Genomics and protein laboratories print arrays of samples on glass slides in small batches. They need an enclosed benchtop microarray printer that runs unattended. It fills split printing pins from microplates, touches them on the slides to leave nanolitre spots, then cleans and dries them between samples. Drying air must not reach the samples, so the chamber is kept humid.

It must take:
- slides from 75 × 25 to 76.2 × 25.4 and 76 × 26 mm, 1 mm thick
- 384-well plates with the ANSI/SLAS footprint, 127.76 × 85.48 mm, wells 4.5 mm apart
- the laboratories' own pins: shaft 1.549 mm, length 44.5 mm, square collar 3.05 mm wide and 6.35 mm high

Water, waste, vacuum and humidified air come by hoses of 6 mm bore, and a PC connects by USB. One person loads slides from the front. The cover must stay wherever it is left, and a blocked drain must not flood the electrics.

| Target or limit | Value |
|---|---|
| Yearly volume | 40 |
| Build cost | 18,000 euros at most |
| Load per run | 60 slides, 3 plates |
| Pins at once | up to 48, at 4.5 mm |
| Payload, holder and pins | 0.5 kg |
| Speed | 1 m/s level, 0.1 m/s vertical |
| Spot position, repeated | within 0.05 mm |
| Chamber humidity | 60% |
| Width × depth | 1,000 × 1,050 mm at most |
| Height while open | 1,100 mm at most |
| Mass | 61 kg |
| Mains | 100–240 V, rated 600 W |
| Stop after opening or emergency stop | within 0.1 s |
| Hand force on the cover | 100 N at most |

---

**1. Let the load set the travel.** Sixty slides lie in four rows of fifteen, 96 and 28 mm apart. The row pitch leaves 19 mm between pockets for fingers. Three plates stand beside them, then a line of blotting, bath, dryer and rinse stations. A block of 12 × 4 pins must reach every well, which takes 315 mm front to rear. From the first slide to the stations is 536 mm sideways. With room to stop at each end, the axes become 350 and 600 mm. The vertical stroke is 60 mm.

**2. Move the pins, not the deck.** Slides, plates and stations are at least 584 mm wide. A moving deck would sweep 584 + 536 = 1,120 mm, over the 1,000 mm limit. So the deck is fixed and a beam travels across it.

A bridge carried at both ends would be stiffer, but its front guide would stand between the operator and the slides, and it adds cost. I cantilever a 460 mm beam from a guide at the rear. The price is sag and vibration at the nose, which must be measured.

**3. Make the rear guide stiff in twist.** The cantilever twists its support, so the X bed is a closed 6063 extrusion, 804 mm long and 148 mm high. At 40 × 0.804 = 32 m a year it is the only piece given a die. Both rail seats and the magnet seat are milled in one set-up.

The rails are 124 mm apart and the blocks 123 mm apart along them. Even if all 13 kg of moving mass hung 460 mm out, the moment would be 13 × 9.81 × 0.46 = 59 N m, or about 240 N per block. An end stop's blow of 0.8 kN on the same lever adds 800 × 0.46 / (2 × 0.123) = 1,500 N. Size 15 blocks carry several kilonewtons.

**4. Drive and measure at the carriage.** A belt stretches between motor and load. A screw at 1 m/s needs a 20 mm lead at 3,000 rpm, and winds up. Linear motors with tape scales avoid both, at a higher purchase price.

| Axis | Moves | Drive gives | Result |
|---|---|---|---|
| X, sideways | 13 kg | 100 N, 300 N peak | stops from 1 m/s in 13 / (2 × 300) = 22 mm |
| Y, front to rear | 2.7 kg | 40 N, 120 N peak | stops in 2.7 / (2 × 120) = 11 mm |
| Z | 0.9 kg, 9 N | 0.095 N m on a 2 mm lead, about 250 N | 0.1 m/s at 3,000 rpm |

Limit magnets trip 23 and 12 mm before the ends. That leaves only about 1 mm for the drive's reaction, so a late stop touches the end stops. On X, 9 J absorbers take the 6.5 J of an unbraked run. On Y, 2 J dampers take 1.4 J. A faulty drive still pushing at peak would add 300 × 0.01 = 3 J on X and 120 × 0.005 = 0.6 J on Y. The 9.5 J is then too much for the X absorbers, and 2.0 J leaves the Y dampers nothing to spare. Larger ones, or a force limit near the ends, must be settled before release. Z has a power-off brake, because it alone can fall.

**5. Let every pin find the glass by its own weight.** Each 0.8 g pin rests on its collar in a brass holder and lifts when it touches, so it presses with 8 mN. Slots stop the collars turning. The bores are reamed to 1.562 mm through two bands spanning 20 mm. The tip can move 0.013 × 28.15 / 20 = 0.018 mm off its axis. Holder and pins weigh about 0.34 + 0.04 = 0.4 kg.

**6. Hold three slide sizes against one corner.** Pockets are 76.6 × 26.4 mm and 0.7 deep, so the glass stands 0.3 mm proud. A stainless spring finger pushes each slide's far corner, and so seats it against two edges. On the smallest slide it gives about 0.5 N. The platen is levelled to the pins by four screws over disc springs.

**7. Send the cleanest water to the pins last.** Fresh water enters the rinse trough, spills over its weir into the ultrasonic bath, and leaves by a standpipe. The trough's weir lies 10 mm above the bath's level, so one pump serves both. A gutter 4 mm deep and at least 8 mm wide runs all round the bath and along three sides of the trough. It has its own drain, and a leak probe makes the controller switch off pump and bath.

Between the trough's front and the dryer there are only 4 mm, too few for a gutter. So a notch in the trough's rear rim, 20 mm wide and 4 mm deep, spills any overflow at the rear. The gutter there reaches 1 mm under the trough's edge, to catch what runs down the wall. By the weir formula, the pump's 100 ml/min stands about 1.3 mm high in the notch.

**8. Keep the electrics dry without widening the machine.** Their bay is 148 mm deep. Beside the chamber it would make the machine 880 + 148 = 1,028 mm wide, so it stands behind. A folded 1.5 mm partition carries the electrics and floors the bay. Foam seals it all round, and fan and vents open only into the bay.

**9. Balance a hood that neither drops nor springs open.** The front, top and sides lift as one hood, glazed in 4 mm acrylic. At 90 degrees its handle would stand 1,144 mm high, so it opens to 70.

Plain gas springs able to hold it open would need 36 / (2 × 0.076) = 237 N each. Shut, they would lift with 94 N m against a weight of 34, and throw it open. I use 60–77 N springs with 80 N of friction, and a valve that resists closing over the last 90 mm of extension. Shut, weight and latches give 64 N m against 48 from springs and seals.

**10. Stop before a hand arrives.** Hood switches and the stop button act on a safety relay. It makes the drives brake at once and removes power 0.1 s later. Braking X takes 13 × 1 / 300 = 43 ms.

**11. Take cables across two moving axes.** Each cable has its own lane in an energy chain. The X chain bends at 45 mm for cables up to 6 mm, the Y chain at 25 mm for cables up to 5 mm. The Y chain's fixed run lies in a trough that keeps its dust from the pins.

**Making 40 a year**
- The cost aim rules out moulds and press tools.
- Plates, carriages and the Y beam: 6061, milled or routed, with mating seats cut in one set-up.
- Skirts, partition and covers: 5052 sheet, laser cut and folded, so bends give the stiffness.
- Housing sides and roof: 1 mm 5052, folded and painted. They weigh 1.7 kg, where stainless would weigh 5.0. The price is that they give almost three times as far under a hand. The roof is earthed through its screws to the sides, so the paint is masked under their heads and at the sides' earth studs.
- Beam cap: milled acetal. Wash trough: milled polypropylene.
- Bought: guides, motors, scales, ball screw, chains, gas springs, hinges, pump, valves, bath, supplies, drives and controller.

**Assembly and service**
1. Fit bearers and feet under the deck, then platen and stations on top.
2. Lay one length of X magnet track, slide the carriage on from the empty end, then lay the second. Set the stage on the deck.
3. Build the Y beam the same way on the bench, with the Z axis. Tighten the ball nut after the slide is on its guide.
4. Bolt this unit to the X carriage with four M6 screws. It comes off as one, once its cables are unplugged and lifted out of the X chain.
5. Fit pin holder and beam cover, then the wired partition, posts and header, skirts and sides.
6. Fit roof and rear panel, and hang the glazed hood by its hinges. The springs' upper screws go in last, with it propped open.

Trough and bath unscrew from above, and the pump's roller head is outside at the rear.

**Check against the brief**

| Target | Verdict |
|---|---|
| 40 a year | met: one die, otherwise general machines |
| Build cost | not costed; served by the single driven rear guide, sheet parts and lack of moulds. Prices for made and bought pieces must be summed against 18,000 euros before release |
| 60 slides, 3 plates | met |
| Slide, plate and pin sizes | met: pockets 76.6 × 26.4 mm, plate nests 128.4 × 86.1 mm, pin bores 1.562 mm, collar slots 3.2 mm |
| 6 mm hoses, USB | met: 6.4 mm spigots for water, waste, vacuum and humid air, and a USB B socket, all at the rear |
| 48 pins at 4.5 mm | met |
| Payload 0.5 kg | met, about 0.4 kg fitted |
| Speeds | met by drive rating: 1 m/s on X and Y, 0.1 m/s on Z |
| Spot position 0.05 mm | to be tested; pin play takes 0.018, beam vibration is the risk |
| 60% humidity | to be tested; a slit of about 1.5 × 5 mm stays open at each side window's top rear corner, and must first be closed with foam or by a smaller window |
| Width × depth | met with the hood shut: 880 × 935 mm, from handle to pump head; as it opens, the handle swings out to about 1,080 mm. That is 30 mm over if the limit holds then too, and the handle or hinge line would have to change |
| Height while open | met: 962 mm |
| Mass 61 kg | missed: estimated 67 kg (plinth 21, X stage 11, rear 10, beam 10, carriage and head 3, hood 12). The 6 kg too many would have to come out of deck and hood, whose stiffness, and the hood's balance on its springs, must then be worked out again |
| Mains, 600 W | 100–240 V met by both supplies; 600 W is their rated output, 500 + 100 W. Their losses come on top, so the draw from the mains must be worked out from the axes' duty |
| Stop in 0.1 s | to be tested; 43 ms plus relay and drive delay |
| Hand force 100 N | met by calculation: (34 − 31 + 32 + 8 + 30 − 17) / 0.727 = 77 N from shut |
| Cover stays put | to be tested; fully open, 47 N m holds 36, and near 26 degrees, where the valve does not yet act, 55 N m holds 42 |
| Blocked drain | to be tested, with the bath's outlet shut and then the trough's; the bath spills into the gutter all round, the trough through its notch |

The extra mass does help the feet. At a friction of 0.7 they hold 0.7 × 67 × 9.81 = 460 N against the X motor's 300 N. At 61 kg they would still hold 419 N.

To the buyer: the model that follows doesn't have the lighter deck and hood. Can you accept 67 kg, or must the 6 kg come off before release? And does the 1,050 mm depth also hold while the hood is opening?

design.py (build123d, millimetres) builds the pieces and their assembly, and ends with product, the parts list, where each made piece names the folder of its shop programs. Its other words: bodies: what moves as one, the first standing still; joins: how the copies of a body hold; joints: a tree, each at 0 in the pose drawn; stops: copies that meet at the end of a range; loops: pins that close a linkage; couples: gears, screws, belts and cables; cables: drawn only; order: each copy with the way it comes from, and how far; show: about six seconds of the product at work; slings: cloth or cord fast to two bodies; yearly: how many are made in a year; spec: the ratings, loads, sizes and flows of such a product; drives: what moves each axis; tools: tool points with their payload; unit: two parts of one bought reducer or screw. Part 1 of 4:

FILE: design.py
"""Enclosed microarray printer: a cantilevered three-axis robot on linear motors, under a hinged hood.

x runs from the front to the rear, y from the right to the left, z up. The machine's X axis runs along y, its Y axis along x.
"""

import functools
import math

from build123d import *


UP, DOWN, LEFT, RIGHT, FRONT, REAR = (0, 0, 1), (0, 0, -1), (0, 1, 0), (0, -1, 0), (-1, 0, 0), (1, 0, 0)
SIDES = (-1, 1)
CUT = Mode.SUBTRACT
BASE = Location()

# Body and plinth
DEPTH, HALF, HEIGHT = 850, 440, 540
DECK_Z, DECK_T = 90, 8
UNDER = DECK_Z - DECK_T
SKIRT_T, SKIRT_FLANGE, SKIRT_LOW, SKIRT_SEAM, SKIRT_GAP, SKIRT_RETURN = 2, 18, 2, 130, 2, 19
FASCIA_T, FASCIA_FLANGE, FASCIA_SCREW = 3, 28, 15  # the front and rear skirts, which take a blow on the stop button and a pull on a hose
EDGE_SCREW = 10  # screw lines stand this far in from the sides
SKIRT_X = (40, 165, 295)  # and mirrored about the middle of the depth
TUBE, TUBE_WALL, BEARER_Y, BEARER_LENGTH = 40, 2, 380, 780
CROSS_BEARER_X, CROSS_BEARER_HALF, FOOT_X, CABLE_WAY_Y, CABLE_WAY_D = (130, 660), 359, (-335, 335), 240, 22
SOCKET_D, SOCKET_H, PLUG_HOLE = 8, 14, 12  # the units on the deck have IEC 61076-2-104 M8 sockets below, and lift out with their plugs
KEY_HOLE, SPANNER_NOTCH, FOOT_PAD = 7, (80, 20), 3  # the front feet are set by a key through the deck, the rear ones by a spanner through the skirt
DECK_WINDOW_X, DECK_WINDOW_Y = (724, 820), ((-350, -12), (12, 350))  # the partition's floor covers them
DECK_POCKET_X, DECK_POCKET_Y, DECK_POCKET_W, DECK_POCKET_PITCH, DECK_POCKET_DEPTH = ((46, 104), (156, 244), (260, 340), (355, 436), (452, 522), (538, 632)), -21, 137, 152, 5  # underneath
DRIP_X, DRIP_Y, DRIP_WIDTH, DRIP_DEPTH = (261, 358), 353, 10, 4
GUTTER_X, GUTTER_Y, GUTTER_W, DRAIN_X, SUMP_D = (268, 373, 470, 555), (284, 338, 350), 8, 420, 12  # at the rear it reaches 1 under the trough, to catch what runs down its wall
BUTTON_Y, BUTTON_Z, BUTTON_HOLE = 56, 38, 22.3  # IEC 60947-5-1 panel hole
UNION_Y, VALVE_Y, HOSE_Z, HOSE_D = (180, 215, 250), (290, -290), 28, 8  # water, waste and spills; vacuum and humid air

# Rear housing
HOUSING_X, SKIN_T, SKIN_FLANGE = 532, 1, 16
SLOPE, ROOF_LIP = 70, 22  # the roof falls at 45 degrees at the rear
REAR_TOP, REAR_T = HEIGHT - SLOPE - ROOF_LIP, 1.5  # the rear panel
REAR_X = DEPTH - SKIN_T + REAR_T
ROOF_SCREW_X = (542, 622, 678)
POST_X, POST_Y, POST_T, POST_BEND, POST_FOOT = (534, 570), 422, 6, 9, 375
HEADER_X, HEADER_T = (HOUSING_X, 572), 10
HEADER_Z = HEIGHT - SKIN_T - HEADER_T
SEAL_W, SEAL_GAP, TAPE_SWELL = 6, 2, 1.5  # foam tapes are drawn free, at 1.5 times their gaps
# The partition is a pan that carries the electrics and floors their bay. Screwed to deck, risers and header, it gives under 1 to a push of 30 N, and rings at about 40 Hz.
WALL_X, WALL_T, WALL_FLANGE, WALL_HALF = 700, 1.5, 20, HALF - SKIN_FLANGE - 2
WALL_SEAL_X, CORNER_GAP, PAD_T = WALL_X + 8, 5, 6.5  # closed-cell foam seals it all round: in a groove of the deck, on its flanges, and by a pad at each corner
WALL_CORNER_Z = (DECK_Z + SKIN_T + CORNER_GAP, HEIGHT - 2 * SKIN_T - CORNER_GAP)  # its corners clear the sides' flanges
BAY_FLOOR_X, BAY_FLOOR_HALF, BAY_SCREW_X = 832, 360, (717, 826)
ENTRY_SIZE, ENTRY_PITCH, ENTRY_CABLES = (68, 22), 12, 5  # the floor's two slots pass a plug, and split grommets shut them round the cables
WALL_RIB_Y, WALL_RIB_Z, WALL_RIB_ENDS, WALL_RIB_FOOT, WALL_RIB_H = (-159, -30, 181), (115, 250, 385, 515), (100, 528), (-11, 7), 22  # about their screws
STAY_W, STAY_T, STAY_LAP = 20, 2, 10

# Hood
HOOD_X, HOOD_Z, HOOD_R = 529, 92, 290
FRAME_T, BORDER, SILL_Z, WINDOW_X, WINDOW_CORNER, FRAME_ROUND = 12, 28, 150, 497, 8, 2
FRAME_Y = HALF - FRAME_T
RIM_T, RIM_WIDTH, PANE_T, GROOVE_DEPTH, GROOVE_PLAY = 3, 23, 4, 4, 0.5
RAIL_T, RAIL_HALF, FRONT_RAIL_Z, TOP_RAIL_X, REBATE = 10, FRAME_Y - RIM_WIDTH, 140, 463, 9
PANE_LAP = 19  # the side panes reach this far past the window
PANE_HOLE, PANE_SHOULDER, PANE_WASHER = 5.5, (4, 5), (9, 1.2)  # they float on shoulder screws, under rubber washers that are squeezed by 17%
ANGLE_LONG, ANGLE_SHORT, ANGLE_WALL, ANGLE_LENGTH, ANGLE_PITCH, FRONT_ANGLE_Z, TOP_ANGLE_X = 50, 25, 5, 32, 20, 111, 512.5
HANDLE_Y, HANDLE_Z, HANDLE_FOOT, HANDLE_BOW, HANDLE_TALL, HANDLE_END, HANDLE_MID = 224, 116, 36, 24, 34, 42, 54
HINGE_X, HINGE_Z, HINGE_Y, HINGE_LENGTH, HINGE_REACH, HINGE_LEAF, HINGE_HOLE = 530.5, 548, 360, 57, 31.5, 5, 19
HOOD_OPEN = 70
STRUT_Y, STRUT_LOW, STRUT_HIGH, STRUT_EYE, STRUT_PIN = 408, (509, 296), (288, 503), 5.8, 8
STRUT_SHUT = math.dist(STRUT_LOW, STRUT_HIGH)
STRUT_OPEN = (Vector(HINGE_X, HINGE_Z) + (Vector(STRUT_HIGH) - Vector(HINGE_X, HINGE_Z)).rotate(Axis.Z, -HOOD_OPEN) - Vector(STRUT_LOW)).length
STRUT_LEAN = math.degrees(math.atan2(STRUT_HIGH[0] - STRUT_LOW[0], STRUT_HIGH[1] - STRUT_LOW[1]))
FORK_W, FORK_T, FORK_Z, LUG_X, LUG_Z, LUG_TAIL = 18, 16, (-56, 10), (-12, 10), (-9, 12, 28), (46, 8)
SWITCH_Y, SWITCH_X, SWITCH_H, SWITCH_SOCKET_X, KEY_T, KEY_GAP = 270, 27, 10, 8, 14, 0.5  # the hood's two switches and latches, behind the front rail
REST_Y, REST_H = 414, FRONT_ANGLE_Z - ANGLE_LENGTH / 2 - DECK_Z  # the shut hood lies on two rests, by its corner angles

X_RANGE, Y_RANGE, Z_RANGE, PIN_LIFT = (-34, 566), (-25, 325), (-60, 0), 3.5
X_AT, Y_AT = -266, 180
# From 1 m/s at peak force, X (13 kg) stops in 22 and Y (2.7 kg) in 11. Unbraked, they bring 6.5 J to an absorber (0.8 kN) and 1.4 J to a bumper.
LIMIT_SIZE, X_LIMIT_LEAD, Y_LIMIT_LEAD = (35, 5, 3), 23, 12  # the limit sensors trip this far short of the range's ends
LIMIT_SEAT = (LIMIT_SIZE[0] + 0.2, 10, 0.5)  # a seat locates each magnet; every well, slide and station lies 5 or more inside the trip points
BUMPER_D, BUMPER_H, ABSORBER_D, ABSORBER_LENGTH, ABSORBER_STROKE, ABSORBER_X, ABSORBER_NUT = 12, 10, 12, 50, 10, -27.5, (14, 4)  # their strokes lie beyond the ranges

# X stage, about the middle of the rail seats on the bed
STAGE = Pos(616, 0, 260)
BED_HALF, BED_Z, BED_DEPTH, BED_WALL, BED_BACK, BED_LAND, BED_WEB = 402, 74, 50, 3.5, 2.5, 7, 6
SHOULDER, CHANNEL, BED_FLOOR, BED_STOCK = 1.5, 32, 10, 1
X_RAIL_Z, X_RAIL_HALF, X_BLOCK_Y, X_BLOCK_H, X_SCALE_Z = 62, 400, 61.5, 24, 38
RISER_T, RISER_X, RISER_Z = 10, (-39.5, 84), (-170, 85)
SADDLE_T, SADDLE_Y, SADDLE_Z, RIB_Z, RIB_W, RIB_H = 12, 90, 82, 37.5, 12, 8  # the X carriage
SADDLE_FACE = -X_BLOCK_H - SADDLE_T
ANVIL_Y, NOTCH_W = 76, 24  # the absorbers strike the floors of two notches in the carriage's edges
X_COVER_T, X_STRIP_T, X_COVER_Z, X_SLOT = 1.2, 2, 85, 16
X_CHAIN_X, X_CHAIN_R, X_CHAIN_H, X_CHAIN_IN, X_LINK, X_LOOP_Y, X_ARM_Y = 24.5, 45, 20, 50, 24, -324, -20
CHAIN_WALL, SEPARATOR, CHAIN_CABLES = 1.5, 1, (6, 4, 4, 4, 5, 5, 3, 3)  # the cables side by side; all but the first two go on through the Y chain
SADDLE = STAGE * Pos(0, X_AT, 0)

# Y beam, about the root end of its rail seats
BEAM = Pos(560, X_AT - 43, 294)
BEAM_LENGTH, BEAM_BACK, BEAM_Z, BEAM_FLOOR, END_T = 460, -29.5, 62, -21.5, 12
ROOT_SCREW_Y, ROOT_EAR = (-41, 56), 9  # either side of the beam, where a driver reaches them with the Y axis complete
Y_RAIL_Z, Y_RAIL_HALF, Y_BLOCK_X, MINI_H, MINI_LENGTH = 48, 225, 27.5, 13, 34.7
COVER_T, COVER_Y, COVER_TOP, COVER_LOW, COVER_CORNER, CROWN_ANGLE = 1.5, (-31, 129), 92, -63, 7.5, 18
CAP_T, CAP_LOW, CAP_STEP, CAP_ROUND, END_LOW = 15, -127, 100, 3, -86
VALANCE_X, VALANCE_Y, VALANCE_LOW = (-459, -192), -23, -90
SHELF_Y, SHELF_H, SHELF_EAR, TONGUE_Y = COVER_Y[1] - 2 * COVER_T, 20, (32, 52), (86, 122)  # the chain's trough: inner face of its left wall, height, front ear and rear tongue
ROOT_OPENING_Y, LEDGE_H = 78, 12  # the root plate's upper left is cut away for the cables, down to a ledge for the trough
Y_CHAIN_Y, Y_CHAIN_R, Y_CHAIN_H, Y_CHAIN_IN, Y_LINK, Y_LOOP_X, Y_FIXED_X = 99, 25, 15, 35, 17, -413, -230
Y_FIXED_Z = COVER_T + Y_CHAIN_H / 2  # the fixed run lies in the trough; the moving run, 180 long at most, carries itself above it and rubs on nothing
Y_MOVING_Z = Y_FIXED_Z + 2 * Y_CHAIN_R
ARM_T, Y_ARM_T, Y_ARM_W, Y_ARM_Z, LUG = 2, 3, 20, 28, 6  # chain arms, and the lugs of the chains' end links

# Y carriage and Z axis, about the carriage's face on the beam's axis
PLATE_T, PLATE_X, PLATE_Z = 8, 45, (-138, 78)
LEAD_NOTCH, COIL_LEAD, READER_LEAD = 13, (41, 16), (24, 72)  # the leads of coil and read head are laid into open notches
CARRIAGE = BEAM * Pos(Y_AT - BEAM.position.X, MINI_H + PLATE_T, 0)
Z_RAIL_X, Z_RAIL_Z, Z_RAIL_HALF, Z_BLOCK_Z = 16, -54, 70, (-42.5, -5.5)  # the rail outruns the blocks by 4 at each end of the stroke
RAIL_SHOULDER_W, BLOCK_SHOULDER = 6, (3, 4)  # the rail and the blocks are pushed against shoulders at their front
Z_STOP_X, STRIKER_Y, STRIKER_Z = 37, 2, (-64, -54)  # a lug on the slide's back runs between two sleeved pins beside the rail
SPINDLE_X, SPINDLE_Y, SPINDLE_END, LEAD = -22, 24, -155, 2
MOUNT_W, MOUNT_Y, MOUNT_BACK, MOUNT_Z = 40, 45, 5.5, (-60, -44, -20, -12)  # foot, bearing seat's mouth, window top, motor face
BEARING_BORE, BEARING_D, BEARING_W, RETAINER_D, RETAINER_T, RETAINER_HOLE, PILOT = 6, 17, 6, 28, 2.5, 14, 30  # 706 bearings
BEARING_NIP = 0.1  # the outer rings stand this proud of their seat, so that the retainer clamps them
BEARING_TOP = MOUNT_Z[1] + BEARING_NIP
SLIDE_X, SLIDE_Y, SLIDE_Z, SLIDE_ARM = (-38, 51), (13, 23, 41, 50), (-121, -72, 12), 15
NUT_D, NUT_BORE, NUT_Z, NUT_ROOM = 14, 14.75, -84, (20, 10)  # the nut floats in its bore, and is tightened last, from below, with the slide at the top
HOLDER_X, HOLDER_Y, HOLDER_Z, HOLDER_BAND, HOLDER_WINDOW, HOLDER_SHIFT = 81.5, 31.75, 25.4, 5, 58, 10
PIN_PITCH, PIN_FIELD, PIN_D, PIN_LENGTH, COLLAR, COLLAR_H = 4.5, (12, 4), 1.549, 44.5, 3.05, 6.35  # the pitch of an ANSI/SLAS 384-well plate
PIN_BORE, PIN_GUIDE = 1.562, 20  # reamed in line: 0.013 of play keeps a tip within 0.02 of its axis
SPINDLE = CARRIAGE * Pos(SPINDLE_X, SPINDLE_Y, 0)
HOLDER = CARRIAGE * Pos(HOLDER_SHIFT, SLIDE_Y[3] + HOLDER_Y / 2, SLIDE_Z[0])  # every pin lifts out past the Z bracket

# Deck furniture, each about the middle of its underside
PLATEN_X, PLATEN_Y, PLATEN_T = 400, 424, 8
STACK_D, STACK_BORE, STACK_H, DISC_T, DISCS = 12, 4.2, 4, 0.6, 5  # it is levelled by four screws, each against disc springs that are 5 high when free
GLASS, GLASS_POCKET, GLASS_PITCH, GLASS_FIELD, POCKET_DEPTH = (75, 25, 1), (76.6, 26.4), (96, 28), (4, 15), 0.7  # ISO 8037-1 slides, from 75 x 25 to 76 x 26, and 76.2 x 25.4
# About a pocket's front right corner, its datum. A spring under the slide presses it there by the far corner, with 0.5 N (the largest slide: 2.2 N, at 540 MPa).
SCOOP_W, SCOOP_X, SCOOP_OUT = 16, (10, 44), 15.5  # the scoops for the fingers reach under both ends of the slide
SPRING_T, SPRING_BEND, SPRING_DEPTH, SPRING_PRELOAD, COMB_FINGERS = 0.5, 2, 3.2, 0.6, 5
SPINE_X, SPINE_W, FINGER_Y, FINGER_W, TAB_X, TAB_W, TAB_H = 23, 10, 21.75, 1.5, 75.9, 4, 5
PLATEN = Pos(348, -27, DECK_Z + STACK_H)
MICROPLATE, NEST, NEST_PITCH, NEST_FLOOR, CARRIER_SIZE = (127.76, 85.48, 14.4), (128.4, 86.1), 130.5, 4, (400, 92, 8)  # ANSI/SLAS 1-2004 footprint
CARRIER = Pos(340, 232, DECK_Z)  # its plates stand 16 clear of the stations
STATION_Y = 312
GASKET_W, GASKET_T, GASKET_SEAT = 4, 2, 1.6  # squeezed by 20% under the dryer's lid and under the bath
BLOT, DRYER, TROUGH = (Pos(x, STATION_Y, DECK_Z) for x in (215, 420, 509))
BATH = Pos(320, STATION_Y, DECK_Z + GASKET_SEAT)
BLOT_SIZE, DRYER_SIZE, PLENUM, LID_T, DRYER_HOLE = (100, 34, 9), (84, 40, 17), (60, 22, 14), 3, 1.8
DRYER_FOOT, LID_WAIST = (-11, 73, 8), (58, 4)  # the foot's front edge, left edge and height
BATH_TANK, BATH_FLANGE, BATH_HOLE, BATH_PORT_X, BATH_LEVEL, BATH_DROP = (76, 31, 22), (96, 44, 2), (72, 32), 29, 12, 24  # its overflow lies 10 under the trough's weir
TROUGH_SIZE, TROUGH_WALL, TROUGH_FLOOR, WEIR_X, WEIR_Z, PORT_X = (86, 42, 28), 2.5, 16, (22, 25), 24, (-12, 32)
TROUGH_FLANGE, BARB_HOLE = (12, 5), 16  # trough and bath are unscrewed from above, and lift out with their hoses
SPILL_W = 20  # a notch in the trough's rear rim, as low as the weir, spills into the gutter when the outlet is blocked
ELBOW = DRYER * Pos(-22, DRYER_SIZE[1] / 2, 8.5)
ELBOW_REACH, ELBOW_DROP = 12, 20
SENSOR = Pos(347, -348, DECK_Z)
SENSOR_BASE, SENSOR_TOP = (86, 55, 18), (83, 53, 45)
MIST = Pos(60, VALVE_Y[1], DECK_Z)  # humid air enters at the front, far from the X guides, and spreads along the deck
PUMP, VALVES = Pos(DEPTH, 100, 42), [Pos(DEPTH - FASCIA_T, y, HOSE_Z) for y in VALVE_Y]  # on the rear skirt, under the floor of the electrics' bay

# Electrics, each about the middle of its base on the partition or the rear panel
PANEL_X = WALL_X + WALL_T
SUPPLY_48, SUPPLY_24, RELAY, CONTROLLER = (Pos(PANEL_X, y, z) for y, z in ((-290, 440), (-320, 290), (-110, 200), (80, 460)))
DRIVES = [Pos(PANEL_X, y, 190) for y in (10, 58, 106)]  # Y, Z and X
BOARD_SIZE, BOARD_HOLES, STANDOFF_H = (110, 70, 1.6), (102, 62), 8
BOARD_PLUGS = {"supply": (-34, 27), "control": (10, 27), **{name: (x, -27) for name, x in zip(("pump", "bath", "vacuum", "mist", "fan"), range(-36, 37, 18))}}
BOARD = Location(Plane((WALL_X + STANDOFF_H, 270, 200), x_dir=LEFT, z_dir=REAR))
INLET, USB, FAN = (Pos(REAR_X, y, z) for y, z in ((-350, 150), (240, 390), (-220, 340)))
LOOM_Y, LOOM_Z, LOOM_SLOT = 76, STAGE.position.Z + BED_Z + X_CHAIN_H / 2, (62, 24)  # it passes the drives' plugs
ENTRIES = [Pos(x, y, DECK_Z) * Rot(0, 0, 90) for x, y in ((740, -128), (760, 261))]  # in the floor, under the relay and under the board
INPUT_PITCH, INPUTS = 20, 7  # the controller's sockets
SUPPLY_48_SIZE, SUPPLY_24_SIZE, EAR_T, EAR = (232, 81, 31), (129, 97, 30), 2, 6  # each unit is screwed from the rear, through ears
EARTH_Y, EARTH_Z = (-390, -420, 420, -365, -340), 205  # studs for the inlet, the two sides, the rear panel and the deck


# Features

PITCH = {2.5: 0.45, 3: 0.5, 4: 0.7, 5: 0.8, 6: 1, 8: 1.25}
CLEARANCE = {2.5: 2.9, 3: 3.4, 4: 4.5, 5: 5.5, 6: 6.6, 8: 9}
COUNTERBORE = {2.5: 5, 3: 6.2, 4: 8, 5: 10, 6: 11}
LEAD_IN = 0.5  # at bores, forks and nests; tapped and reamed mouths are broken 0.3
REAM_STOCK, PRESS, SLIP = 0.15, -0.02, 0.02  # a dowel is pressed into one piece and slips into the other
DRILL_POINT = math.tan(math.radians(20))


def facing(at, way):
    """A place whose z axis points the given way."""
    return Location(Plane(at, z_dir=way))


def both(size):
    return -size, size


def grid(pitches, counts):
    return [((i - (counts[0] - 1) / 2) * pitches[0], (k - (counts[1] - 1) / 2) * pitches[1]) for i in range(counts[0]) for k in range(counts[1])]


def row(pitch, count):
    return [(i - (count - 1) / 2) * pitch for i in range(count)]


def lanes(inner, cables):
    """The middle and the width of each cable's lane in a chain; the cables share the room that the separators leave."""
    play = (inner - sum(cables) - SEPARATOR * (len(cables) - 1)) / len(cables)
    return [(sum(cables[:i]) + i * (play + SEPARATOR) + (d + play - inner) / 2, d + play) for i, d in enumerate(cables)]


def block(x, y, z, mode=Mode.ADD):
    """A block between the two values on each axis."""
    with Locations((min(x), min(y), min(z))):
        Box(abs(x[1] - x[0]), abs(y[1] - y[0]), abs(z[1] - z[0]), align=Align.MIN, mode=mode)


def pegs(points, way, d, length, mode=Mode.ADD):
    """Round pegs, or holes, that start at the points and run the given way."""
    with Locations(*(facing(p, way) for p in points)):
        Cylinder(d / 2, length, align=(Align.CENTER, Align.CENTER, Align.MIN), mode=mode)


def across(y):
    """The plane at y whose sketch lies in x and z; it looks to the right."""
    return Plane.XZ.offset(-y)


def along(x):
    """The plane at x whose sketch lies in y and z; it looks to the rear."""
    return Plane.YZ.offset(x)


def folded(corners, thickness, radii):
    """The section of a bent sheet, from the corners of its middle line and the inner radius of each bend."""
    with BuildSketch() as section:
        with BuildLine():
            FilletPolyline(corners, radius=[r + thickness / 2 for r in radii])
        trace(line_width=thickness)
    return section.sketch


def relieved(length, width, radius):
    """A pocket's outline with room for the cutter at each corner, so that a square piece lies in it."""
    with BuildSketch() as pocket:
        Rectangle(length, width)
        with GridLocations(length - radius * 1.4, width - radius * 1.4, 2, 2):
            Circle(radius)
    return pocket.sketch


# Fasteners. Those on the axes, the hood's frame and the pump go in with medium threadlocker, the pane screws without, since it crazes acrylic; barbs and the elbow with thread sealant.

FASTENERS = {}
KINDS = {"ISO4762": "Cap screw", "ISO7380": "Button screw", "ISO4026": "Set screw", "ISO2338": "Dowel", "CLINCH": "Clinch nut", "SHOULDER": "Pane screw"}


class Set:
    """Like fasteners that go in together. points lie under the heads (a dowel: at its outer end), in each frame; way is where the heads look.
    grip is what a screw passes before its thread holds; sunk is the depth of its counterbore."""

    def __init__(self, standard, frames, way, points, grip=0, sunk=0):
        kind, size = standard.split()
        self.standard, self.name, self.way, self.grip, self.sunk, self.count = standard, f"{KINDS[kind]} {size}", way, grip, sunk, len(points)
        self.d, self.length = (*map(float, size.lstrip("M").split("x")), 1)[:2]
        self.places = [frame * facing(p, way) for frame in (frames if isinstance(frames, list) else [frames]) for p in points]
        fitted = FASTENERS.setdefault(standard, [])
        self.copies = [f"{self.name}-{len(fitted) + i + 1}" for i in range(len(self.places))]
        fitted += self.places

    def within(self, frame, down=0):
        return [frame.inverse() * place * Pos(0, 0, -down) for place in self.places]

    def threads(self, frame):
        """The tapped holes that this set needs in a bought unit."""
        ends = [self.within(frame, down)[:self.count] for down in (self.grip, self.length + 1.5 * PITCH[self.d])]
        return [{"male": False, "d": self.d, "pitch": PITCH[self.d], "from": a.position, "to": b.position} for a, b in zip(*ends)]

    def nuts(self):
        """Clinch nuts for these screws, behind the last sheet."""
        return Set(f"CLINCH M{self.d:g}", BASE, tuple(-v for v in self.way), [p.position for p in self.within(BASE, self.grip)])


def bore(places, d, depth):
    with Locations(*places):
        Cylinder(d / 2, depth, align=(Align.CENTER, Align.CENTER, Align.MAX), mode=CUT)


def drilled(places, d, depth):
    """A blind hole that ends in the drill's point."""
    bore(places, d, depth)
    with Locations(*(place * Pos(0, 0, -depth) for place in places)):
        Cone(0, d / 2, d / 2 * DRILL_POINT, align=(Align.CENTER, Align.CENTER, Align.MAX), mode=CUT)


def cleared(frame, *sets, d=None):
    """Clearance holes, and counterbores for sunk heads."""
    for screws in sets:
        bore(screws.within(frame), d or CLEARANCE[screws.d], screws.length)
        if screws.sunk:
            bore(screws.within(frame, -screws.sunk), COUNTERBORE[screws.d], screws.sunk)


def tapped(frame, *sets):
    """Blind tapped holes: thread past the screw's tip, and the core drilled on for the tap's lead."""
    for screws in sets:
        core, past = round(screws.d - PITCH[screws.d], 2), round(1.5 * PITCH[screws.d] + 0.06, 1)
        bore(screws.within(frame), screws.d, screws.length + past)
        drilled(screws.within(frame), core, screws.length + 2 * past)


def tapped_through(frame, wall, *sets):
    for screws in sets:
        bore(screws.within(frame, screws.grip), screws.d, wall)


def threaded(frame, *sets):
    """The tapped holes of a bought unit."""
    for screws in sets:
        bore(screws.within(frame), screws.d, screws.length + 1.5 * PITCH[screws.d])


def dowelled(frame, fit, *sets, past=1, pilot=1):
    """Reamed holes that reach past both ends of the dowels, blind where the piece is thick enough."""
    for dowels in sets:
        bore(dowels.within(frame, -past), dowels.d + fit, dowels.length + 2 * past)
        for end, turn in ((-past, 180), (dowels.length + past, 0)):
            drilled([place * Rot(turn, 0, 0) for place in dowels.within(frame, end)], dowels.d - REAM_STOCK, pilot)


def led_in(point, d):
    """The chamfer at the mouth of a bore that runs down from the point."""
    with Locations(point):
        Cone(d / 2, d / 2 + LEAD_IN, LEAD_IN, align=(Align.CENTER, Align.CENTER, Align.MAX), mode=CUT)


def clinched(frame, *sets):
    for nuts in sets:
        bore(nuts.within(frame), 4.2, 3)


EDGE_Y = HALF - EDGE_SCREW
SIDE_BEARERS = [Pos(DEPTH / 2, s * BEARER_Y, UNDER - TUBE / 2) for s in SIDES]
CROSS_BEARERS = [Pos(x, 0, UNDER - TUBE / 2) for x in CROSS_BEARER_X]
FEET = [bearer * Pos(x, 0, -TUBE / 2) for bearer in SIDE_BEARERS for x in FOOT_X]
CABLE_WAYS = [(-TUBE / 2, s * y, 0) for s in SIDES for y in (BUTTON_Y, CABLE_WAY_Y)]
TUBE_ROOF = TUBE / 2 - TUBE_WALL

side_bearer_screws = Set("ISO4762 M5x8", SIDE_BEARERS, DOWN, [(x, 0, TUBE_ROOF) for x in row(180, 5)], TUBE_WALL)
cross_bearer_screws = Set("ISO4762 M5x8", CROSS_BEARERS, DOWN, [(0, y, TUBE_ROOF) for y in row(215, 4)], TUBE_WALL)
front_skirt_screws = Set("ISO7380 M4x10", BASE, DOWN, [(FASCIA_SCREW, y, UNDER - FASCIA_T) for y in (-400, -210, -100, 0, 100, 160, 400)], FASCIA_T)
rear_skirt_screws = Set("ISO7380 M4x10", BASE, DOWN, [(DEPTH - FASCIA_SCREW, y, UNDER - FASCIA_T) for y in row(200, 5)], FASCIA_T)
side_skirt_screws = Set("ISO7380 M3x8", BASE, DOWN, [(x, s * EDGE_Y, UNDER - SKIRT_T) for s in SIDES for x in SKIRT_X], SKIRT_T)
side_foot_screws = Set("ISO7380 M3x14", BASE, DOWN, [(DEPTH - x, s * EDGE_Y, UNDER - SKIRT_T) for s in SIDES for x in SKIRT_X], SKIRT_T + DECK_T + SKIN_T)
roof_screws = Set("ISO7380 M3x6", BASE, UP, [(x, s * EDGE_Y, HEIGHT) for s in SIDES for x in ROOF_SCREW_X], 2 * SKIN_T)
roof_lip_screws = Set("ISO7380 M3x6", BASE, REAR, [(DEPTH, s * EDGE_Y, REAR_TOP + 8) for s in SIDES], 2 * SKIN_T)
rear_panel_screws = Set("ISO7380 M3x6", BASE, REAR, [(REAR_X, s * EDGE_Y, z) for s in SIDES for z in (120, 270, 420)], REAR_T + SKIN_T)
side_nuts = [screws.nuts() for screws in (side_foot_screws, roof_screws, roof_lip_screws, rear_panel_screws)]
POST_SPOTS = [(sum(POST_X) / 2 + x, s * (POST_FOOT + 12)) for s in SIDES for x in both(9)]
post_foot_screws = Set("ISO4762 M5x12", BASE, UP, [(x, y, DECK_Z + POST_T) for x, y in POST_SPOTS], POST_T)
post_head_screws = Set("ISO4762 M5x14", BASE, DOWN, [(x, y, HEADER_Z - POST_T) for x, y in POST_SPOTS], POST_T)

HINGES = [Pos(HINGE_X, s * HINGE_Y, HINGE_Z) for s in SIDES]
LEAF_Z = HEIGHT + HINGE_LEAF - HINGE_Z
hood_leaf_screws = Set("ISO7380 M5x12", HINGES, UP, [(-HINGE_HOLE, y, LEAF_Z) for y in both(HINGE_HOLE)], HINGE_LEAF)
roof_leaf_screws = Set("ISO7380 M5x14", HINGES, UP, [(HINGE_HOLE, y, LEAF_Z) for y in both(HINGE_HOLE)], HINGE_LEAF + SKIN_T)
FORKS = [Pos(STRUT_LOW[0], s * STRUT_Y, STRUT_LOW[1]) * Rot(0, 0, 90 - 90 * s) for s in SIDES]
LUGS = [Pos(STRUT_HIGH[0], s * STRUT_Y, STRUT_HIGH[1]) * Rot(0, 0, 90 - 90 * s) for s in SIDES]
STRUTS = [Pos(STRUT_LOW[0], s * STRUT_Y, STRUT_LOW[1]) * Rot(0, STRUT_LEAN, 0) for s in SIDES]
LUG_FACE, LUG_BACK = STRUT_EYE / 2 + 0.1, FRAME_Y - STRUT_Y
fork_screws = [Set("ISO4762 M5x16", fork, RIGHT, [(0, -FORK_T / 2 + 5.5, z) for z in (-28, -46)], FORK_T - 5.5, 5.5) for fork in FORKS]
lug_screws = [Set("ISO4762 M5x20", lug, RIGHT, [(s * x, LUG_FACE + 4, 20) for x in (-3, 36)], LUG_BACK - LUG_FACE - 4, 4) for s, lug in zip(SIDES, LUGS)]
fork_pins = [Set("ISO2338 8x16", fork, RIGHT, [(0, -FORK_T / 2, 0)]) for fork in FORKS]
# Corner angles: the long leg lies along x of their frame on a rail, the short leg along y on a side frame
FRONT_ANGLES = [Location(Plane((RAIL_T, s * FRAME_Y, FRONT_ANGLE_Z), x_dir=(0, -s, 0), z_dir=(0, 0, s))) for s in SIDES]
TOP_ANGLES = [Location(Plane((TOP_ANGLE_X, s * FRAME_Y, HEIGHT - RAIL_T), x_dir=(0, -s, 0), z_dir=(s, 0, 0))) for s in SIDES]
front_rail_screws, top_rail_screws = (Set("ISO4762 M5x10", angles, LEFT, [(37, ANGLE_WALL, z) for z in both(ANGLE_PITCH / 2)], ANGLE_WALL) for angles in (FRONT_ANGLES, TOP_ANGLES))
frame_screws = [Set("ISO4762 M5x12", [FRONT_ANGLES[i], TOP_ANGLES[i]], REAR, [(ANGLE_WALL, 14, z) for z in both(ANGLE_PITCH / 2)], ANGLE_WALL) for i in (0, 1)]
PANE_EDGE = 7  # the side panes' screws lie this far from the window
PANE_LINE = BORDER - PANE_EDGE
PANE_SPOTS = [*((x, SILL_Z - PANE_EDGE) for x in (110, 265, 420)), *((WINDOW_X + PANE_EDGE, z) for z in (205, 330, 455)), (420, HEIGHT - PANE_LINE), (PANE_LINE, 230),
              tuple(Vector(HOOD_R, HEIGHT - HOOD_R) + Vector(HOOD_R - PANE_LINE, 0).rotate(Axis.Z, 135))[:2]]
pane_screws = [Set("SHOULDER M3x12", BASE, (0, -s, 0), [(x, s * (FRAME_Y - PANE_SHOULDER[1]), z) for x, z in PANE_SPOTS], PANE_SHOULDER[1]) for s in SIDES]
PANE_WASHERS = [at for screws in pane_screws for at in screws.within(BASE, PANE_SHOULDER[1] - PANE_T)]
handle_screws = Set("ISO4762 M6x20", BASE, REAR, [(RAIL_T, y, HANDLE_Z) for y in both(HANDLE_Y)], RAIL_T)
SWITCHES, SWITCH_KEYS = ([Pos(x, y, z) for y in both(SWITCH_Y)] for x, z in ((SWITCH_X, DECK_Z), (RAIL_T, DECK_Z + SWITCH_H + KEY_GAP)))
RESTS = [Pos(RAIL_T + ANGLE_WALL / 2, y, DECK_Z) for y in both(REST_Y)]
SWITCH_LEADS = [(at * Pos(SWITCH_SOCKET_X, 0, 0)).position for at in SWITCHES]
switch_screws = Set("ISO4762 M4x16", SWITCHES, UP, [(0, y, SWITCH_H) for y in both(24)], SWITCH_H)
switch_key_screws = Set("ISO4762 M4x20", SWITCH_KEYS, REAR, [(KEY_T, y, 6) for y in both(11)], KEY_T)

RISERS = [STAGE * Pos(0, s * (BED_HALF + RISER_T / 2), 0) for s in SIDES]
BED_PORTS = [(x, s * z) for s in SIDES for x, z in ((8, CHANNEL + 5.5), (BED_DEPTH - 5.5, BED_Z - 5.5))]
bed_screws = [Set("ISO4762 M5x20", riser, (0, s, 0), [(x, s * RISER_T / 2, z) for x, z in BED_PORTS], RISER_T) for s, riser in zip(SIDES, RISERS)]
riser_screws = Set("ISO4762 M5x20", RISERS, DOWN, [(x, 0, RISER_Z[0] - DECK_T) for x in (-29, 22, 73)], DECK_T)
riser_dowels = Set("ISO2338 5x16", RISERS[0], DOWN, [(x, 0, RISER_Z[0] - DECK_T) for x in (-12, 56)])  # the right riser locates the stage; the left one goes where the bed's length puts it
bed_dowels = [Set("ISO2338 5x16", riser, (0, s, 0), [(BED_DEPTH - 5.5, s * (8 - RISER_T / 2), z) for z in both(BED_Z - 15.5)]) for s, riser in zip(SIDES, RISERS)]
# Profile guides: rail width, height, counterbore and screw pitch; block length, width, height, clearance and hole pitches
GUIDE_15 = dict(rail=(15, 12.5, 5.5), holes=row(60, 13), block=(57, 34, X_BLOCK_H, 4.5), pattern=(26, 26))
GUIDE_12 = dict(rail=(12, 8, 4.5), holes=row(25, 18), block=(MINI_LENGTH, 27, MINI_H, 3), pattern=(15, 20))
Z_RAIL_HOLES = row(25, 5)
X_RAILS = [STAGE * Location(Plane((0, 0, z), x_dir=LEFT, z_dir=FRONT)) for z in both(X_RAIL_Z)]
Y_RAILS = [BEAM * Location(Plane((-BEAM_LENGTH / 2, 0, z), x_dir=REAR, z_dir=LEFT)) for z in both(Y_RAIL_Z)]
Z_RAIL = CARRIAGE * Location(Plane((Z_RAIL_X, 0, Z_RAIL_Z), x_dir=UP, z_dir=LEFT))
X_BLOCKS = [rail * Pos(X_AT + y, 0, 0) for rail in X_RAILS for y in both(X_BLOCK_Y)]
Y_BLOCKS = [rail * Pos(Y_AT - rail.position.X + x, 0, 0) for rail in Y_RAILS for x in both(Y_BLOCK_X)]
Z_BLOCKS = [Z_RAIL * Pos(z - Z_RAIL_Z, 0, 0) for z in Z_BLOCK_Z]
x_rail_screws = Set("ISO4762 M4x14", X_RAILS, UP, [(x, 0, 7) for x in GUIDE_15["holes"]], 7, 5.5)
y_rail_screws = Set("ISO4762 M3x10", Y_RAILS, UP, [(x, 0, 3.5) for x in GUIDE_12["holes"]], 3.5, 4.5)
z_rail_screws = Set("ISO4762 M3x10", Z_RAIL, UP, [(x, 0, 3.5) for x in Z_RAIL_HOLES], 3.5, 4.5)
x_block_screws = Set("ISO4762 M4x12", X_BLOCKS, UP, [(x, y, X_BLOCK_H + 7) for x, y in grid(GUIDE_15["pattern"], (2, 2))], 7, SADDLE_T - 7)
y_block_screws = Set("ISO4762 M3x8", Y_BLOCKS, UP, [(x, y, MINI_H + 5) for x, y in grid(GUIDE_12["pattern"], (2, 2))], 5, PLATE_T - 5)
z_block_screws = Set("ISO4762 M3x10", Z_BLOCKS, UP, [(x, y, MINI_H + 7) for x, y in grid(GUIDE_12["pattern"], (2, 2))], 7, 3)
# Linear motors, along x of their frame, which lies on the channel's floor
TRACK_W, TRACK_PLATE, TRACK_H, AIR_GAP, COIL_W, X_COIL_LENGTH, Y_COIL_LENGTH = 56, 5, 9, 1, 50, 140, 88
X_TRACK = STAGE * Location(Plane((BED_FLOOR, 0, 0), x_dir=LEFT, z_dir=FRONT))
Y_TRACK = BEAM * Location(Plane((-BEAM_LENGTH / 2, BEAM_FLOOR, 0), x_dir=REAR, z_dir=LEFT))
X_COIL, Y_COIL = X_TRACK * Pos(X_AT, 0, 0), Y_TRACK * Pos(Y_AT - Y_TRACK.position.X, 0, 0)
X_COIL_TOP, Y_COIL_TOP = BED_FLOOR + X_BLOCK_H, MINI_H - BEAM_FLOOR
# Each track comes in two lengths of whole pole pairs: the carriage goes on at the empty end, and runs onto the first before the second is laid.
X_TRACK_LENGTH, Y_TRACK_LENGTHS = 384, (216, 240)
X_TRACKS = [X_TRACK * Pos(x, 0, 0) for x in both(X_TRACK_LENGTH / 2)]
Y_TRACKS = [Y_TRACK * Pos(s * (sum(Y_TRACK_LENGTHS) - length) / 2, 0, 0) for s, length in zip(SIDES, Y_TRACK_LENGTHS)]
x_track_screws = [Set("ISO7380 M4x12", track, UP, [(x, y, TRACK_PLATE) for x, y in grid((144, 46), (3, 2))], TRACK_PLATE) for track in X_TRACKS]
y_track_screws = [Set("ISO7380 M4x12", track, UP, [(x, y, TRACK_PLATE) for x, y in grid((144, 46), (2, 2))], TRACK_PLATE) for track in Y_TRACKS]
x_coil_screws = Set("ISO4762 M4x12", X_COIL, UP, [(x, y, X_COIL_TOP + 7) for x, y in grid((50, 32), (3, 2))], 7, SADDLE_T - 7)
y_coil_screws = Set("ISO4762 M4x10", Y_COIL, UP, [(x, y, Y_COIL_TOP + 3.5) for x, y in grid((52, 30), (2, 2))], 3.5, PLATE_T - 3.5)
X_READER, Y_READER, Y_SCALE_Y = SADDLE * Pos(-X_BLOCK_H, -14, X_SCALE_Z), CARRIAGE * Pos(14, -PLATE_T, 71), -9
x_reader_screws = Set("ISO4762 M3x12", X_READER, FRONT, [(-7, y, 0) for y in both(9)], 7, SADDLE_T + RIB_H - 7)
y_reader_screws = Set("ISO4762 M3x12", Y_READER, LEFT, [(x, PLATE_T, 0) for x in (-12, -2)], PLATE_T)
x_cover_screws = Set("ISO7380 M3x8", RISERS, FRONT, [(RISER_X[0] - X_COVER_T, 0, z) for z in both(65)], X_COVER_T)
x_strip_screws = Set("ISO7380 M3x8", RISERS, FRONT, [(RISER_X[0] - X_STRIP_T, 0, z) for z in both(18)], X_STRIP_T)
wall_screws = Set("ISO7380 M4x10", RISERS, REAR, [(RISER_X[1] + WALL_T, 0, z) for z in (-130, 70)], WALL_T)
wall_foot_screws = Set("ISO7380 M3x14", BASE, DOWN, [(BAY_SCREW_X[0], y, UNDER) for y in (*row(136, 6), *both(411))], DECK_T + WALL_T)
wall_foot_nuts = wall_foot_screws.nuts()
bay_floor_screws = Set("ISO7380 M3x6", BASE, UP, [(BAY_SCREW_X[1], y, DECK_Z + WALL_T) for y in row(220, 4)], WALL_T)
WALL_RIBS, STAYS = ([Pos(x, y, 0) for y in WALL_RIB_Y] for x in (PANEL_X, WALL_X))
rib_screws = Set("ISO7380 M3x6", WALL_RIBS, REAR, [(WALL_T, 0, z) for z in WALL_RIB_Z[:-1]], 2 * WALL_T)
stay_screws = Set("ISO7380 M3x8", WALL_RIBS, REAR, [(WALL_T, 0, WALL_RIB_Z[-1])], 2 * WALL_T + STAY_T)
rib_nuts, stay_nuts = rib_screws.nuts(), stay_screws.nuts()
STAY_X = sum(HEADER_X) / 2 - WALL_X
header_screws = Set("ISO7380 M4x10", STAYS, DOWN, [(STAY_X, 0, HEADER_Z - STAY_T)], STAY_T)
x_arm_screws = Set("ISO7380 M4x10", SADDLE, REAR, [(ARM_T - X_BLOCK_H, X_ARM_Y + y, 62) for y in both(6)], ARM_T)
X_ARM_TOP = BED_Z + 2 * X_CHAIN_R
X_LUG_PITCH = 42
X_LUGS = [X_CHAIN_X + x for x in both(X_LUG_PITCH / 2)]
x_moving_screws = Set("ISO7380 M3x6", SADDLE, UP, [(x, X_ARM_Y, X_ARM_TOP + CHAIN_WALL) for x in X_LUGS], CHAIN_WALL + ARM_T)
x_arm_nuts = x_moving_screws.nuts()
x_fixed_screws = Set("ISO7380 M3x8", STAGE, UP, [(x, X_LINK / 2, BED_Z + CHAIN_WALL) for x in X_LUGS], CHAIN_WALL)

RIB_Y = [RIB + STAGE.position.Z - BEAM.position.Z for RIB in both(RIB_Z)]  # the heights of the X carriage's ribs on the beam
root_screws = Set("ISO4762 M6x16", BEAM, FRONT, [(6.5, y, z) for y in ROOT_SCREW_Y for z in RIB_Y], END_T - 6.5, 6.5)
root_dowels = Set("ISO2338 5x16", BEAM, FRONT, [(END_T - 8, y, RIB_Y[0]) for y in (-10, 40)])
BEAM_PORTS = grid((15, 108), (2, 2))
beam_screws = Set("ISO4762 M6x20", BEAM, REAR, [(END_T - 6.5, y - 14.5, z) for y, z in BEAM_PORTS], END_T - 6.5, 6.5)  # an absorber's blow puts 180 N m on this joint
beam_dowels = Set("ISO2338 5x16", BEAM, REAR, [(8, -14.5, z) for z in both(40)])
nose_screws = Set("ISO4762 M5x16", BEAM, FRONT, [(-BEAM_LENGTH - END_T + 5.5, y - 14.5, z) for y, z in BEAM_PORTS], END_T - 5.5, 5.5)
cap_screws = Set("ISO4762 M4x20", BEAM, REAR, [(-BEAM_LENGTH, y, z) for y, z in ((-10, -77), (80, -77), (76, 74))], END_T)
cover_screws = Set("ISO7380 M3x8", BEAM, RIGHT, [(x - 221, COVER_Y[0], COVER_LOW + 5.5) for x in row(175, 3)], COVER_T)
SHELF_SPOTS = (12, 46)
shelf_screws = Set("ISO7380 M3x8", BEAM, UP, [(END_T / 2, sum(TONGUE_Y) / 2 + y, COVER_T) for y in both(11)], COVER_T)
cover_nose_screws = Set("ISO7380 M3x8", BEAM, LEFT, [(-BEAM_LENGTH - END_T / 2, COVER_Y[1], z) for z in SHELF_SPOTS], 2 * COVER_T)
cover_shelf_screws = Set("ISO7380 M3x6", BEAM, LEFT, [(-15, COVER_Y[1], SHELF_SPOTS[0])], 2 * COVER_T)
shelf_nuts = cover_shelf_screws.nuts()
valance_screws = Set("ISO7380 M3x8", BEAM, DOWN, [(x, VALANCE_Y + 12, -BEAM_Z - COVER_T) for x in (VALANCE_X[0] + 45, VALANCE_X[1] - 25)], COVER_T)
Y_LUGS = [Y_CHAIN_Y + y for y in both((Y_CHAIN_IN + LUG) / 2)]
Y_MOVING_X = Y_AT - BEAM.position.X
Y_ARM_TOP = Y_MOVING_Z - Y_CHAIN_H / 2
y_moving_screws = Set("ISO7380 M3x8", BEAM, DOWN, [(Y_MOVING_X - Y_LINK / 2, y, Y_ARM_TOP - Y_ARM_T) for y in Y_LUGS], Y_ARM_T)
y_fixed_screws = Set("ISO7380 M3x8", BEAM, DOWN, [(Y_FIXED_X - Y_LINK / 2, y, 0) for y in Y_LUGS], COVER_T)

mount_long_screws = Set("ISO4762 M4x50", CARRIAGE, LEFT, [(SPINDLE_X + x, MOUNT_Y, -51) for x in both(15)], MOUNT_Y)
mount_short_screws = Set("ISO4762 M4x12", CARRIAGE, LEFT, [(SPINDLE_X + x, MOUNT_BACK, -29) for x in both(14)], MOUNT_BACK)
mount_dowels = Set("ISO2338 3x12", CARRIAGE, LEFT, [(SPINDLE_X + x, 5, z) for x, z in ((0, -26), (-6, -48))])
y_arm_screws = Set("ISO7380 M3x8", CARRIAGE, LEFT, [(Y_ARM_W / 2 + x, Y_ARM_T, Y_ARM_Z) for x in both(5)], Y_ARM_T)
retainer_screws = Set("ISO4762 M2.5x8", SPINDLE, UP, [(*tuple(Vector(0, 11.2).rotate(Axis.Z, a))[:2], BEARING_TOP + RETAINER_T) for a in (0, 120, 240)], BEARING_NIP + RETAINER_T)
motor_screws = Set("ISO4762 M3x10", SPINDLE, UP, [(x, y, MOUNT_Z[3] + 4) for x, y in grid((32.5, 32.5), (2, 2))], 4)  # 46 bolt circle of a size 40 servo
COUPLING_Z = MOUNT_Z[1] + 5.5
COUPLING_HUBS = ((2.25, COUPLING_Z + 3.5), (3, COUPLING_Z + 16.5))  # the radius of each shaft, and where its set screw bears
coupling_screws = Set("ISO4026 M3x4", SPINDLE, LEFT, [(0, r + 4, z) for r, z in COUPLING_HUBS])
nut_screws = Set("ISO4762 M3x10", SPINDLE, DOWN, [(x, 0, NUT_Z - 4) for x in both(10.5)], 4)
holder_screws = Set("ISO4762 M4x40", HOLDER, LEFT, [(x, HOLDER_Y / 2, HOLDER_Z / 2) for x in both(36)], HOLDER_Y)
holder_dowels = Set("ISO2338 3x12", HOLDER, LEFT, [(x, 6 - HOLDER_Y / 2, 4.5) for x in both(35)])
HOME = CARRIAGE * Pos(37, 0, -22)  # 1 from the slide's arm, which covers it in the upper 34 of the stroke
EYE = CARRIAGE * Pos(SLIDE_X[1], SPINDLE_Y, SLIDE_Z[0])
home_screws = Set("ISO4762 M3x10", HOME, LEFT, [(0, 4, z) for z in both(9)], 4)

eye_screws = Set("ISO4762 M3x16", EYE, REAR, [(10, 0, z) for z in (5, 21)], 10)
Z_STOPS = [face + end + s * BUMPER_D / 2 for face, end, s in zip(STRIKER_Z, Z_RANGE, SIDES)]
ABSORBERS = [STAGE * facing((ABSORBER_X, s * BED_HALF, 0), (0, -s, 0)) for s in SIDES]
ABSORBER_TIP = BED_HALF - ANVIL_Y - (X_AT + X_RANGE[1])  # from the riser's inner face
BUMPERS = [BEAM * facing((x, MINI_H + PLATE_T / 2, 0), way) for x, way in ((-BEAM_LENGTH, REAR), (0, FRONT))]
stop_dowels = Set("ISO2338 6x18", CARRIAGE, LEFT, [(Z_STOP_X, BUMPER_H, z) for z in Z_STOPS])
X_LIMITS, Y_LIMITS = ((low + lead - LIMIT_SIZE[0] / 2, high - lead + LIMIT_SIZE[0] / 2) for (low, high), lead in ((X_RANGE, X_LIMIT_LEAD), (Y_RANGE, Y_LIMIT_LEAD)))  # each magnet covers the overtravel
X_MAGNETS = [STAGE * Location(Plane((LIMIT_SEAT[2], X_READER.position.Y + y, 47), x_dir=LEFT, z_dir=FRONT)) for y in X_LIMITS]
Y_MAGNETS = [BEAM * Pos(Y_READER.position.X - BEAM.position.X + x, -19, BEAM_Z - LIMIT_SEAT[2]) for x in Y_LIMITS]

STACK_SPOTS = grid((2 * GLASS_PITCH[0], 9 * GLASS_PITCH[1]), (2, 2))
DATUM = Vector(-GLASS_POCKET[0] / 2, 0.5 - GLASS_PITCH[1] / 2)  # from the middle of a slide's field
DATUMS = [tuple(DATUM + spot)[:2] for spot in grid(GLASS_PITCH, GLASS_FIELD)]
COMBS = [PLATEN * Pos(x, y, PLATEN_T - SPRING_DEPTH) for x, y in DATUMS[::COMB_FINGERS]]
BLOT_SPRING = BLOT * Pos(DATUM.X, DATUM.Y, BLOT_SIZE[2] - SPRING_DEPTH)
comb_screws = Set("ISO7380 M3x5", COMBS, UP, [(SPINE_X, FINGER_Y + i * GLASS_PITCH[1], SPRING_T) for i in (0.5, COMB_FINGERS - 1.5)], SPRING_T)
blot_spring_screws = Set("ISO7380 M3x5", BLOT_SPRING, UP, [(SPINE_X, y, SPRING_T) for y in (6, 18)], SPRING_T)
platen_screws = Set("ISO7380 M4x16", PLATEN, UP, [(x, y, 5) for x, y in STACK_SPOTS], 5 + STACK_H, PLATEN_T - 5)
carrier_screws = Set("ISO7380 M3x8", CARRIER, UP, [(x, y, 2) for x, y in grid((380, 50), (2, 2))], 2, 2)
blot_screws = Set("ISO4762 M3x12", BLOT, UP, [(x, -3, 5) for x in (-4, 18)], 5, BLOT_SIZE[2] - 5)
bath_screws = Set("ISO7380 M3x10", BATH, UP, [(x, 0, BATH_FLANGE[2]) for x in both(42.5)], BATH_FLANGE[2] + GASKET_SEAT)
trough_screws = Set("ISO7380 M3x12", TROUGH, UP, [(x, (TROUGH_SIZE[1] + TROUGH_FLANGE[0]) / 2, TROUGH_FLANGE[1]) for x in both(30)], TROUGH_FLANGE[1])
LID_TOP = DRYER_SIZE[2] + LID_T
dryer_screws = Set("ISO7380 M3x25", DRYER, UP, [(x, y, LID_TOP) for x, y in grid((73, 29), (2, 2))], LID_TOP)
dryer_foot_screws = Set("ISO7380 M3x14", DRYER, UP, [(x, DRYER_FOOT[1] - 5, DRYER_FOOT[2]) for x in (DRYER_FOOT[0] + 5, DRYER_SIZE[0] / 2 - 5)], DRYER_FOOT[2])
dryer_dowels = Set("ISO2338 3x24", DRYER, UP, [(x, 0, LID_TOP) for x in both(38)])  # they locate the lid's holes on the deck
sensor_screws = Set("ISO7380 M3x16", SENSOR, DOWN, [(x, 0, -DECK_T) for x in both(30)], DECK_T)
pump_screws = Set("ISO7380 M3x8", PUMP, REAR, [(3, y, 0) for y in both(36)], 3 + FASCIA_T)
pump_nuts = pump_screws.nuts()
valve_screws = Set("ISO7380 M3x10", VALVES, REAR, [(FASCIA_T, y, 0) for y in both(11)], FASCIA_T)
BARBS = [*(TROUGH * Pos(x, 0, 0) for x in PORT_X), MIST * Pos(0, 0, DECK_POCKET_DEPTH - DECK_T)]
BATH_PORTS = [BATH * Pos(x, 0, 0) for x in both(BATH_PORT_X)]  # feed and overflow
DRAIN, LEAK_PROBE = (Pos(x, y, DECK_Z - DRIP_DEPTH) for x, y in ((DRAIN_X, GUTTER_Y[0]), (DRIP_X[1], DRIP_Y)))
UNIONS = [facing((DEPTH, y, HOSE_Z), REAR) for y in UNION_Y]

unit_screws = supply_48_screws, supply_24_screws, relay_screws, controller_screws, drive_screws = [
    Set("ISO7380 M3x6", frames, REAR, [(EAR_T, y, z) for y, z in spots], EAR_T + WALL_T) for frames, spots in (
        (SUPPLY_48, grid((SUPPLY_48_SIZE[0] - 40, SUPPLY_48_SIZE[1] + 2 * EAR), (2, 2))), (SUPPLY_24, grid((0, SUPPLY_24_SIZE[1] + 2 * EAR), (1, 2))),
        (RELAY, grid((45 + 2 * EAR, 0), (2, 1))), (CONTROLLER, grid((144 + 2 * EAR, 60), (2, 2))), (DRIVES, [(12, z) for z in both(58 + EAR)]))]
unit_nuts = [screws.nuts() for screws in unit_screws]
BOARD_SPOTS = grid(BOARD_HOLES, (2, 2))
board_screws = Set("ISO7380 M3x6", BOARD, UP, [(x, y, BOARD_SIZE[2]) for x, y in BOARD_SPOTS], BOARD_SIZE[2])
STANDOFFS = [BOARD * Pos(x, y, -STANDOFF_H) for x, y in BOARD_SPOTS]
inlet_screws = Set("ISO7380 M3x8", INLET, REAR, [(3, y, 0) for y in both(20)], 3 + REAR_T)
inlet_nuts = inlet_screws.nuts()
usb_screws = Set("ISO7380 M3x8", USB, REAR, [(0, y, 0) for y in both(14)], REAR_T)
fan_screws = Set("ISO7380 M4x35", FAN, REAR, [(0, y, z) for y, z in grid((71.5, 71.5), (2, 2))], REAR_T + 25)  # 80 fan
# Earth studs, each with its sheet: five on the partition, then one on each side and on the rear panel. The deck's lug lies under a screw.
EARTH_STUDS = [*((Location(Plane((WALL_X, y, EARTH_Z), x_dir=LEFT, z_dir=REAR)), WALL_T) for y in EARTH_Y),
               *((Location(Plane((x, y, EARTH_Z), x_dir=RIGHT, z_dir=FRONT)), sheet) for x, y, sheet in ((DEPTH - SKIN_T, -EDGE_Y, SKIN_T), (DEPTH - SKIN_T, EDGE_Y, SKIN_T), (REAR_X, -400, REAR_T)))]
DECK_EARTH = Pos(735, -410, DECK_Z) * Rot(0, 0, 180)
EARTH_LUGS = [*(stud * Pos(0, 0, sheet) for stud, sheet in EARTH_STUDS), DECK_EARTH]
earth_screws = Set("ISO7380 M4x8", DECK_EARTH, UP, [(0, 0, 1)], 1)


# Plinth

def make_deck():
    with BuildPart() as deck:
        block((0, DEPTH), both(HALF), (UNDER, DECK_Z))
        with BuildSketch(Plane.XY.offset(DECK_Z)):
            for y0, y1 in DECK_WINDOW_Y:
                with Locations((sum(DECK_WINDOW_X) / 2, (y0 + y1) / 2)):
                    RectangleRounded(DECK_WINDOW_X[1] - DECK_WINDOW_X[0], y1 - y0, 15)
            with Locations((BATH.position.X, STATION_Y)):
                RectangleRounded(*BATH_HOLE, 6)
        extrude(amount=-DECK_T, mode=CUT)
        with BuildSketch(Plane.XY.offset(DECK_Z)):
            with Locations((sum(DRIP_X) / 2, DRIP_Y)):
                SlotCenterToCenter(DRIP_X[1] - DRIP_X[0], DRIP_WIDTH)
            (front, middle, trough, rear), (right, bath, left) = GUTTER_X, GUTTER_Y
            for start, end in (((front, DRIP_Y), (front, right)), ((front, right), (rear, right)), ((middle, right), (middle, bath)), ((middle, bath), (DRIP_X[1], DRIP_Y)), ((rear, right), (rear, left)), ((rear, left), (trough, left))):
                SlotCenterPoint((Vector(start) + Vector(end)) / 2, end, GUTTER_W)
            with Locations((DRAIN_X, right)):
                Circle(SUMP_D / 2)
        extrude(amount=-DRIP_DEPTH, mode=CUT)
        with BuildSketch(Plane.XY.offset(DECK_Z)):  # for the seal under the partition
            with Locations((WALL_SEAL_X, 0)):
                SlotCenterToCenter(2 * EDGE_Y, SEAL_W, rotation=90)
        extrude(amount=-SEAL_GAP, mode=CUT)
        with BuildSketch(Plane.XY.offset(UNDER)):
            for x0, x1 in DECK_POCKET_X:
                with Locations(((x0 + x1) / 2, DECK_POCKET_Y)), GridLocations(0, DECK_POCKET_PITCH, 1, 4):
                    RectangleRounded(x1 - x0, DECK_POCKET_W, 15)
        extrude(amount=DECK_POCKET_DEPTH, mode=CUT)
        tapped_through(BASE, DECK_T, side_bearer_screws, cross_bearer_screws, front_skirt_screws, rear_skirt_screws, side_skirt_screws, post_foot_screws,
                       platen_screws, carrier_screws, blot_screws, bath_screws, trough_screws, dryer_screws, dryer_foot_screws, switch_screws, earth_screws, bay_floor_screws)
        cleared(BASE, side_foot_screws, wall_foot_screws, riser_screws, sensor_screws)
        dowelled(BASE, PRESS, riser_dowels)
        dowelled(BASE, SLIP, dryer_dowels, past=DECK_T)
        pegs([barb.position for barb in BARBS[:2]], DOWN, BARB_HOLE, DECK_T, CUT)
        pegs([MIST.position], DOWN, CLEARANCE[8], DECK_T, CUT)
        pegs([rest.position for rest in RESTS], DOWN, 4, DECK_T, CUT)  # tapped M4
        pegs([DRAIN.position, LEAK_PROBE.position], DOWN, 8, DECK_T, CUT)  # tapped M8
        pegs([SENSOR.position, *SWITCH_LEADS], DOWN, PLUG_HOLE, DECK_T, CUT)
        pegs([(ELBOW.position.X, ELBOW.position.Y + ELBOW_REACH, DECK_Z)], DOWN, HOSE_D + 1, DECK_T, CUT)
        pegs([(foot * Pos(0, 0, TUBE)).position for foot in FEET[::2]], UP, KEY_HOLE, DECK_T, CUT)
    return deck.part


def make_side_bearer():
    with BuildPart() as bearer:
        with BuildSketch(Plane.YZ):
            Rectangle(TUBE, TUBE)
            Rectangle(TUBE - 2 * TUBE_WALL, TUBE - 2 * TUBE_WALL, mode=CUT)
        extrude(amount=BEARER_LENGTH / 2, both=True)
        cleared(SIDE_BEARERS[0], side_bearer_screws)
        bore(side_bearer_screws.within(SIDE_BEARERS[0], -TUBE), 12, TUBE / 2)  # for the screws and their driver
        pegs([(x, 0, -TUBE / 2) for x in FOOT_X], UP, 11, TUBE_WALL, CUT)  # M8 rivet nuts
        pegs([(FOOT_X[0], 0, TUBE_ROOF)], UP, KEY_HOLE, TUBE_WALL, CUT)
    return bearer.part
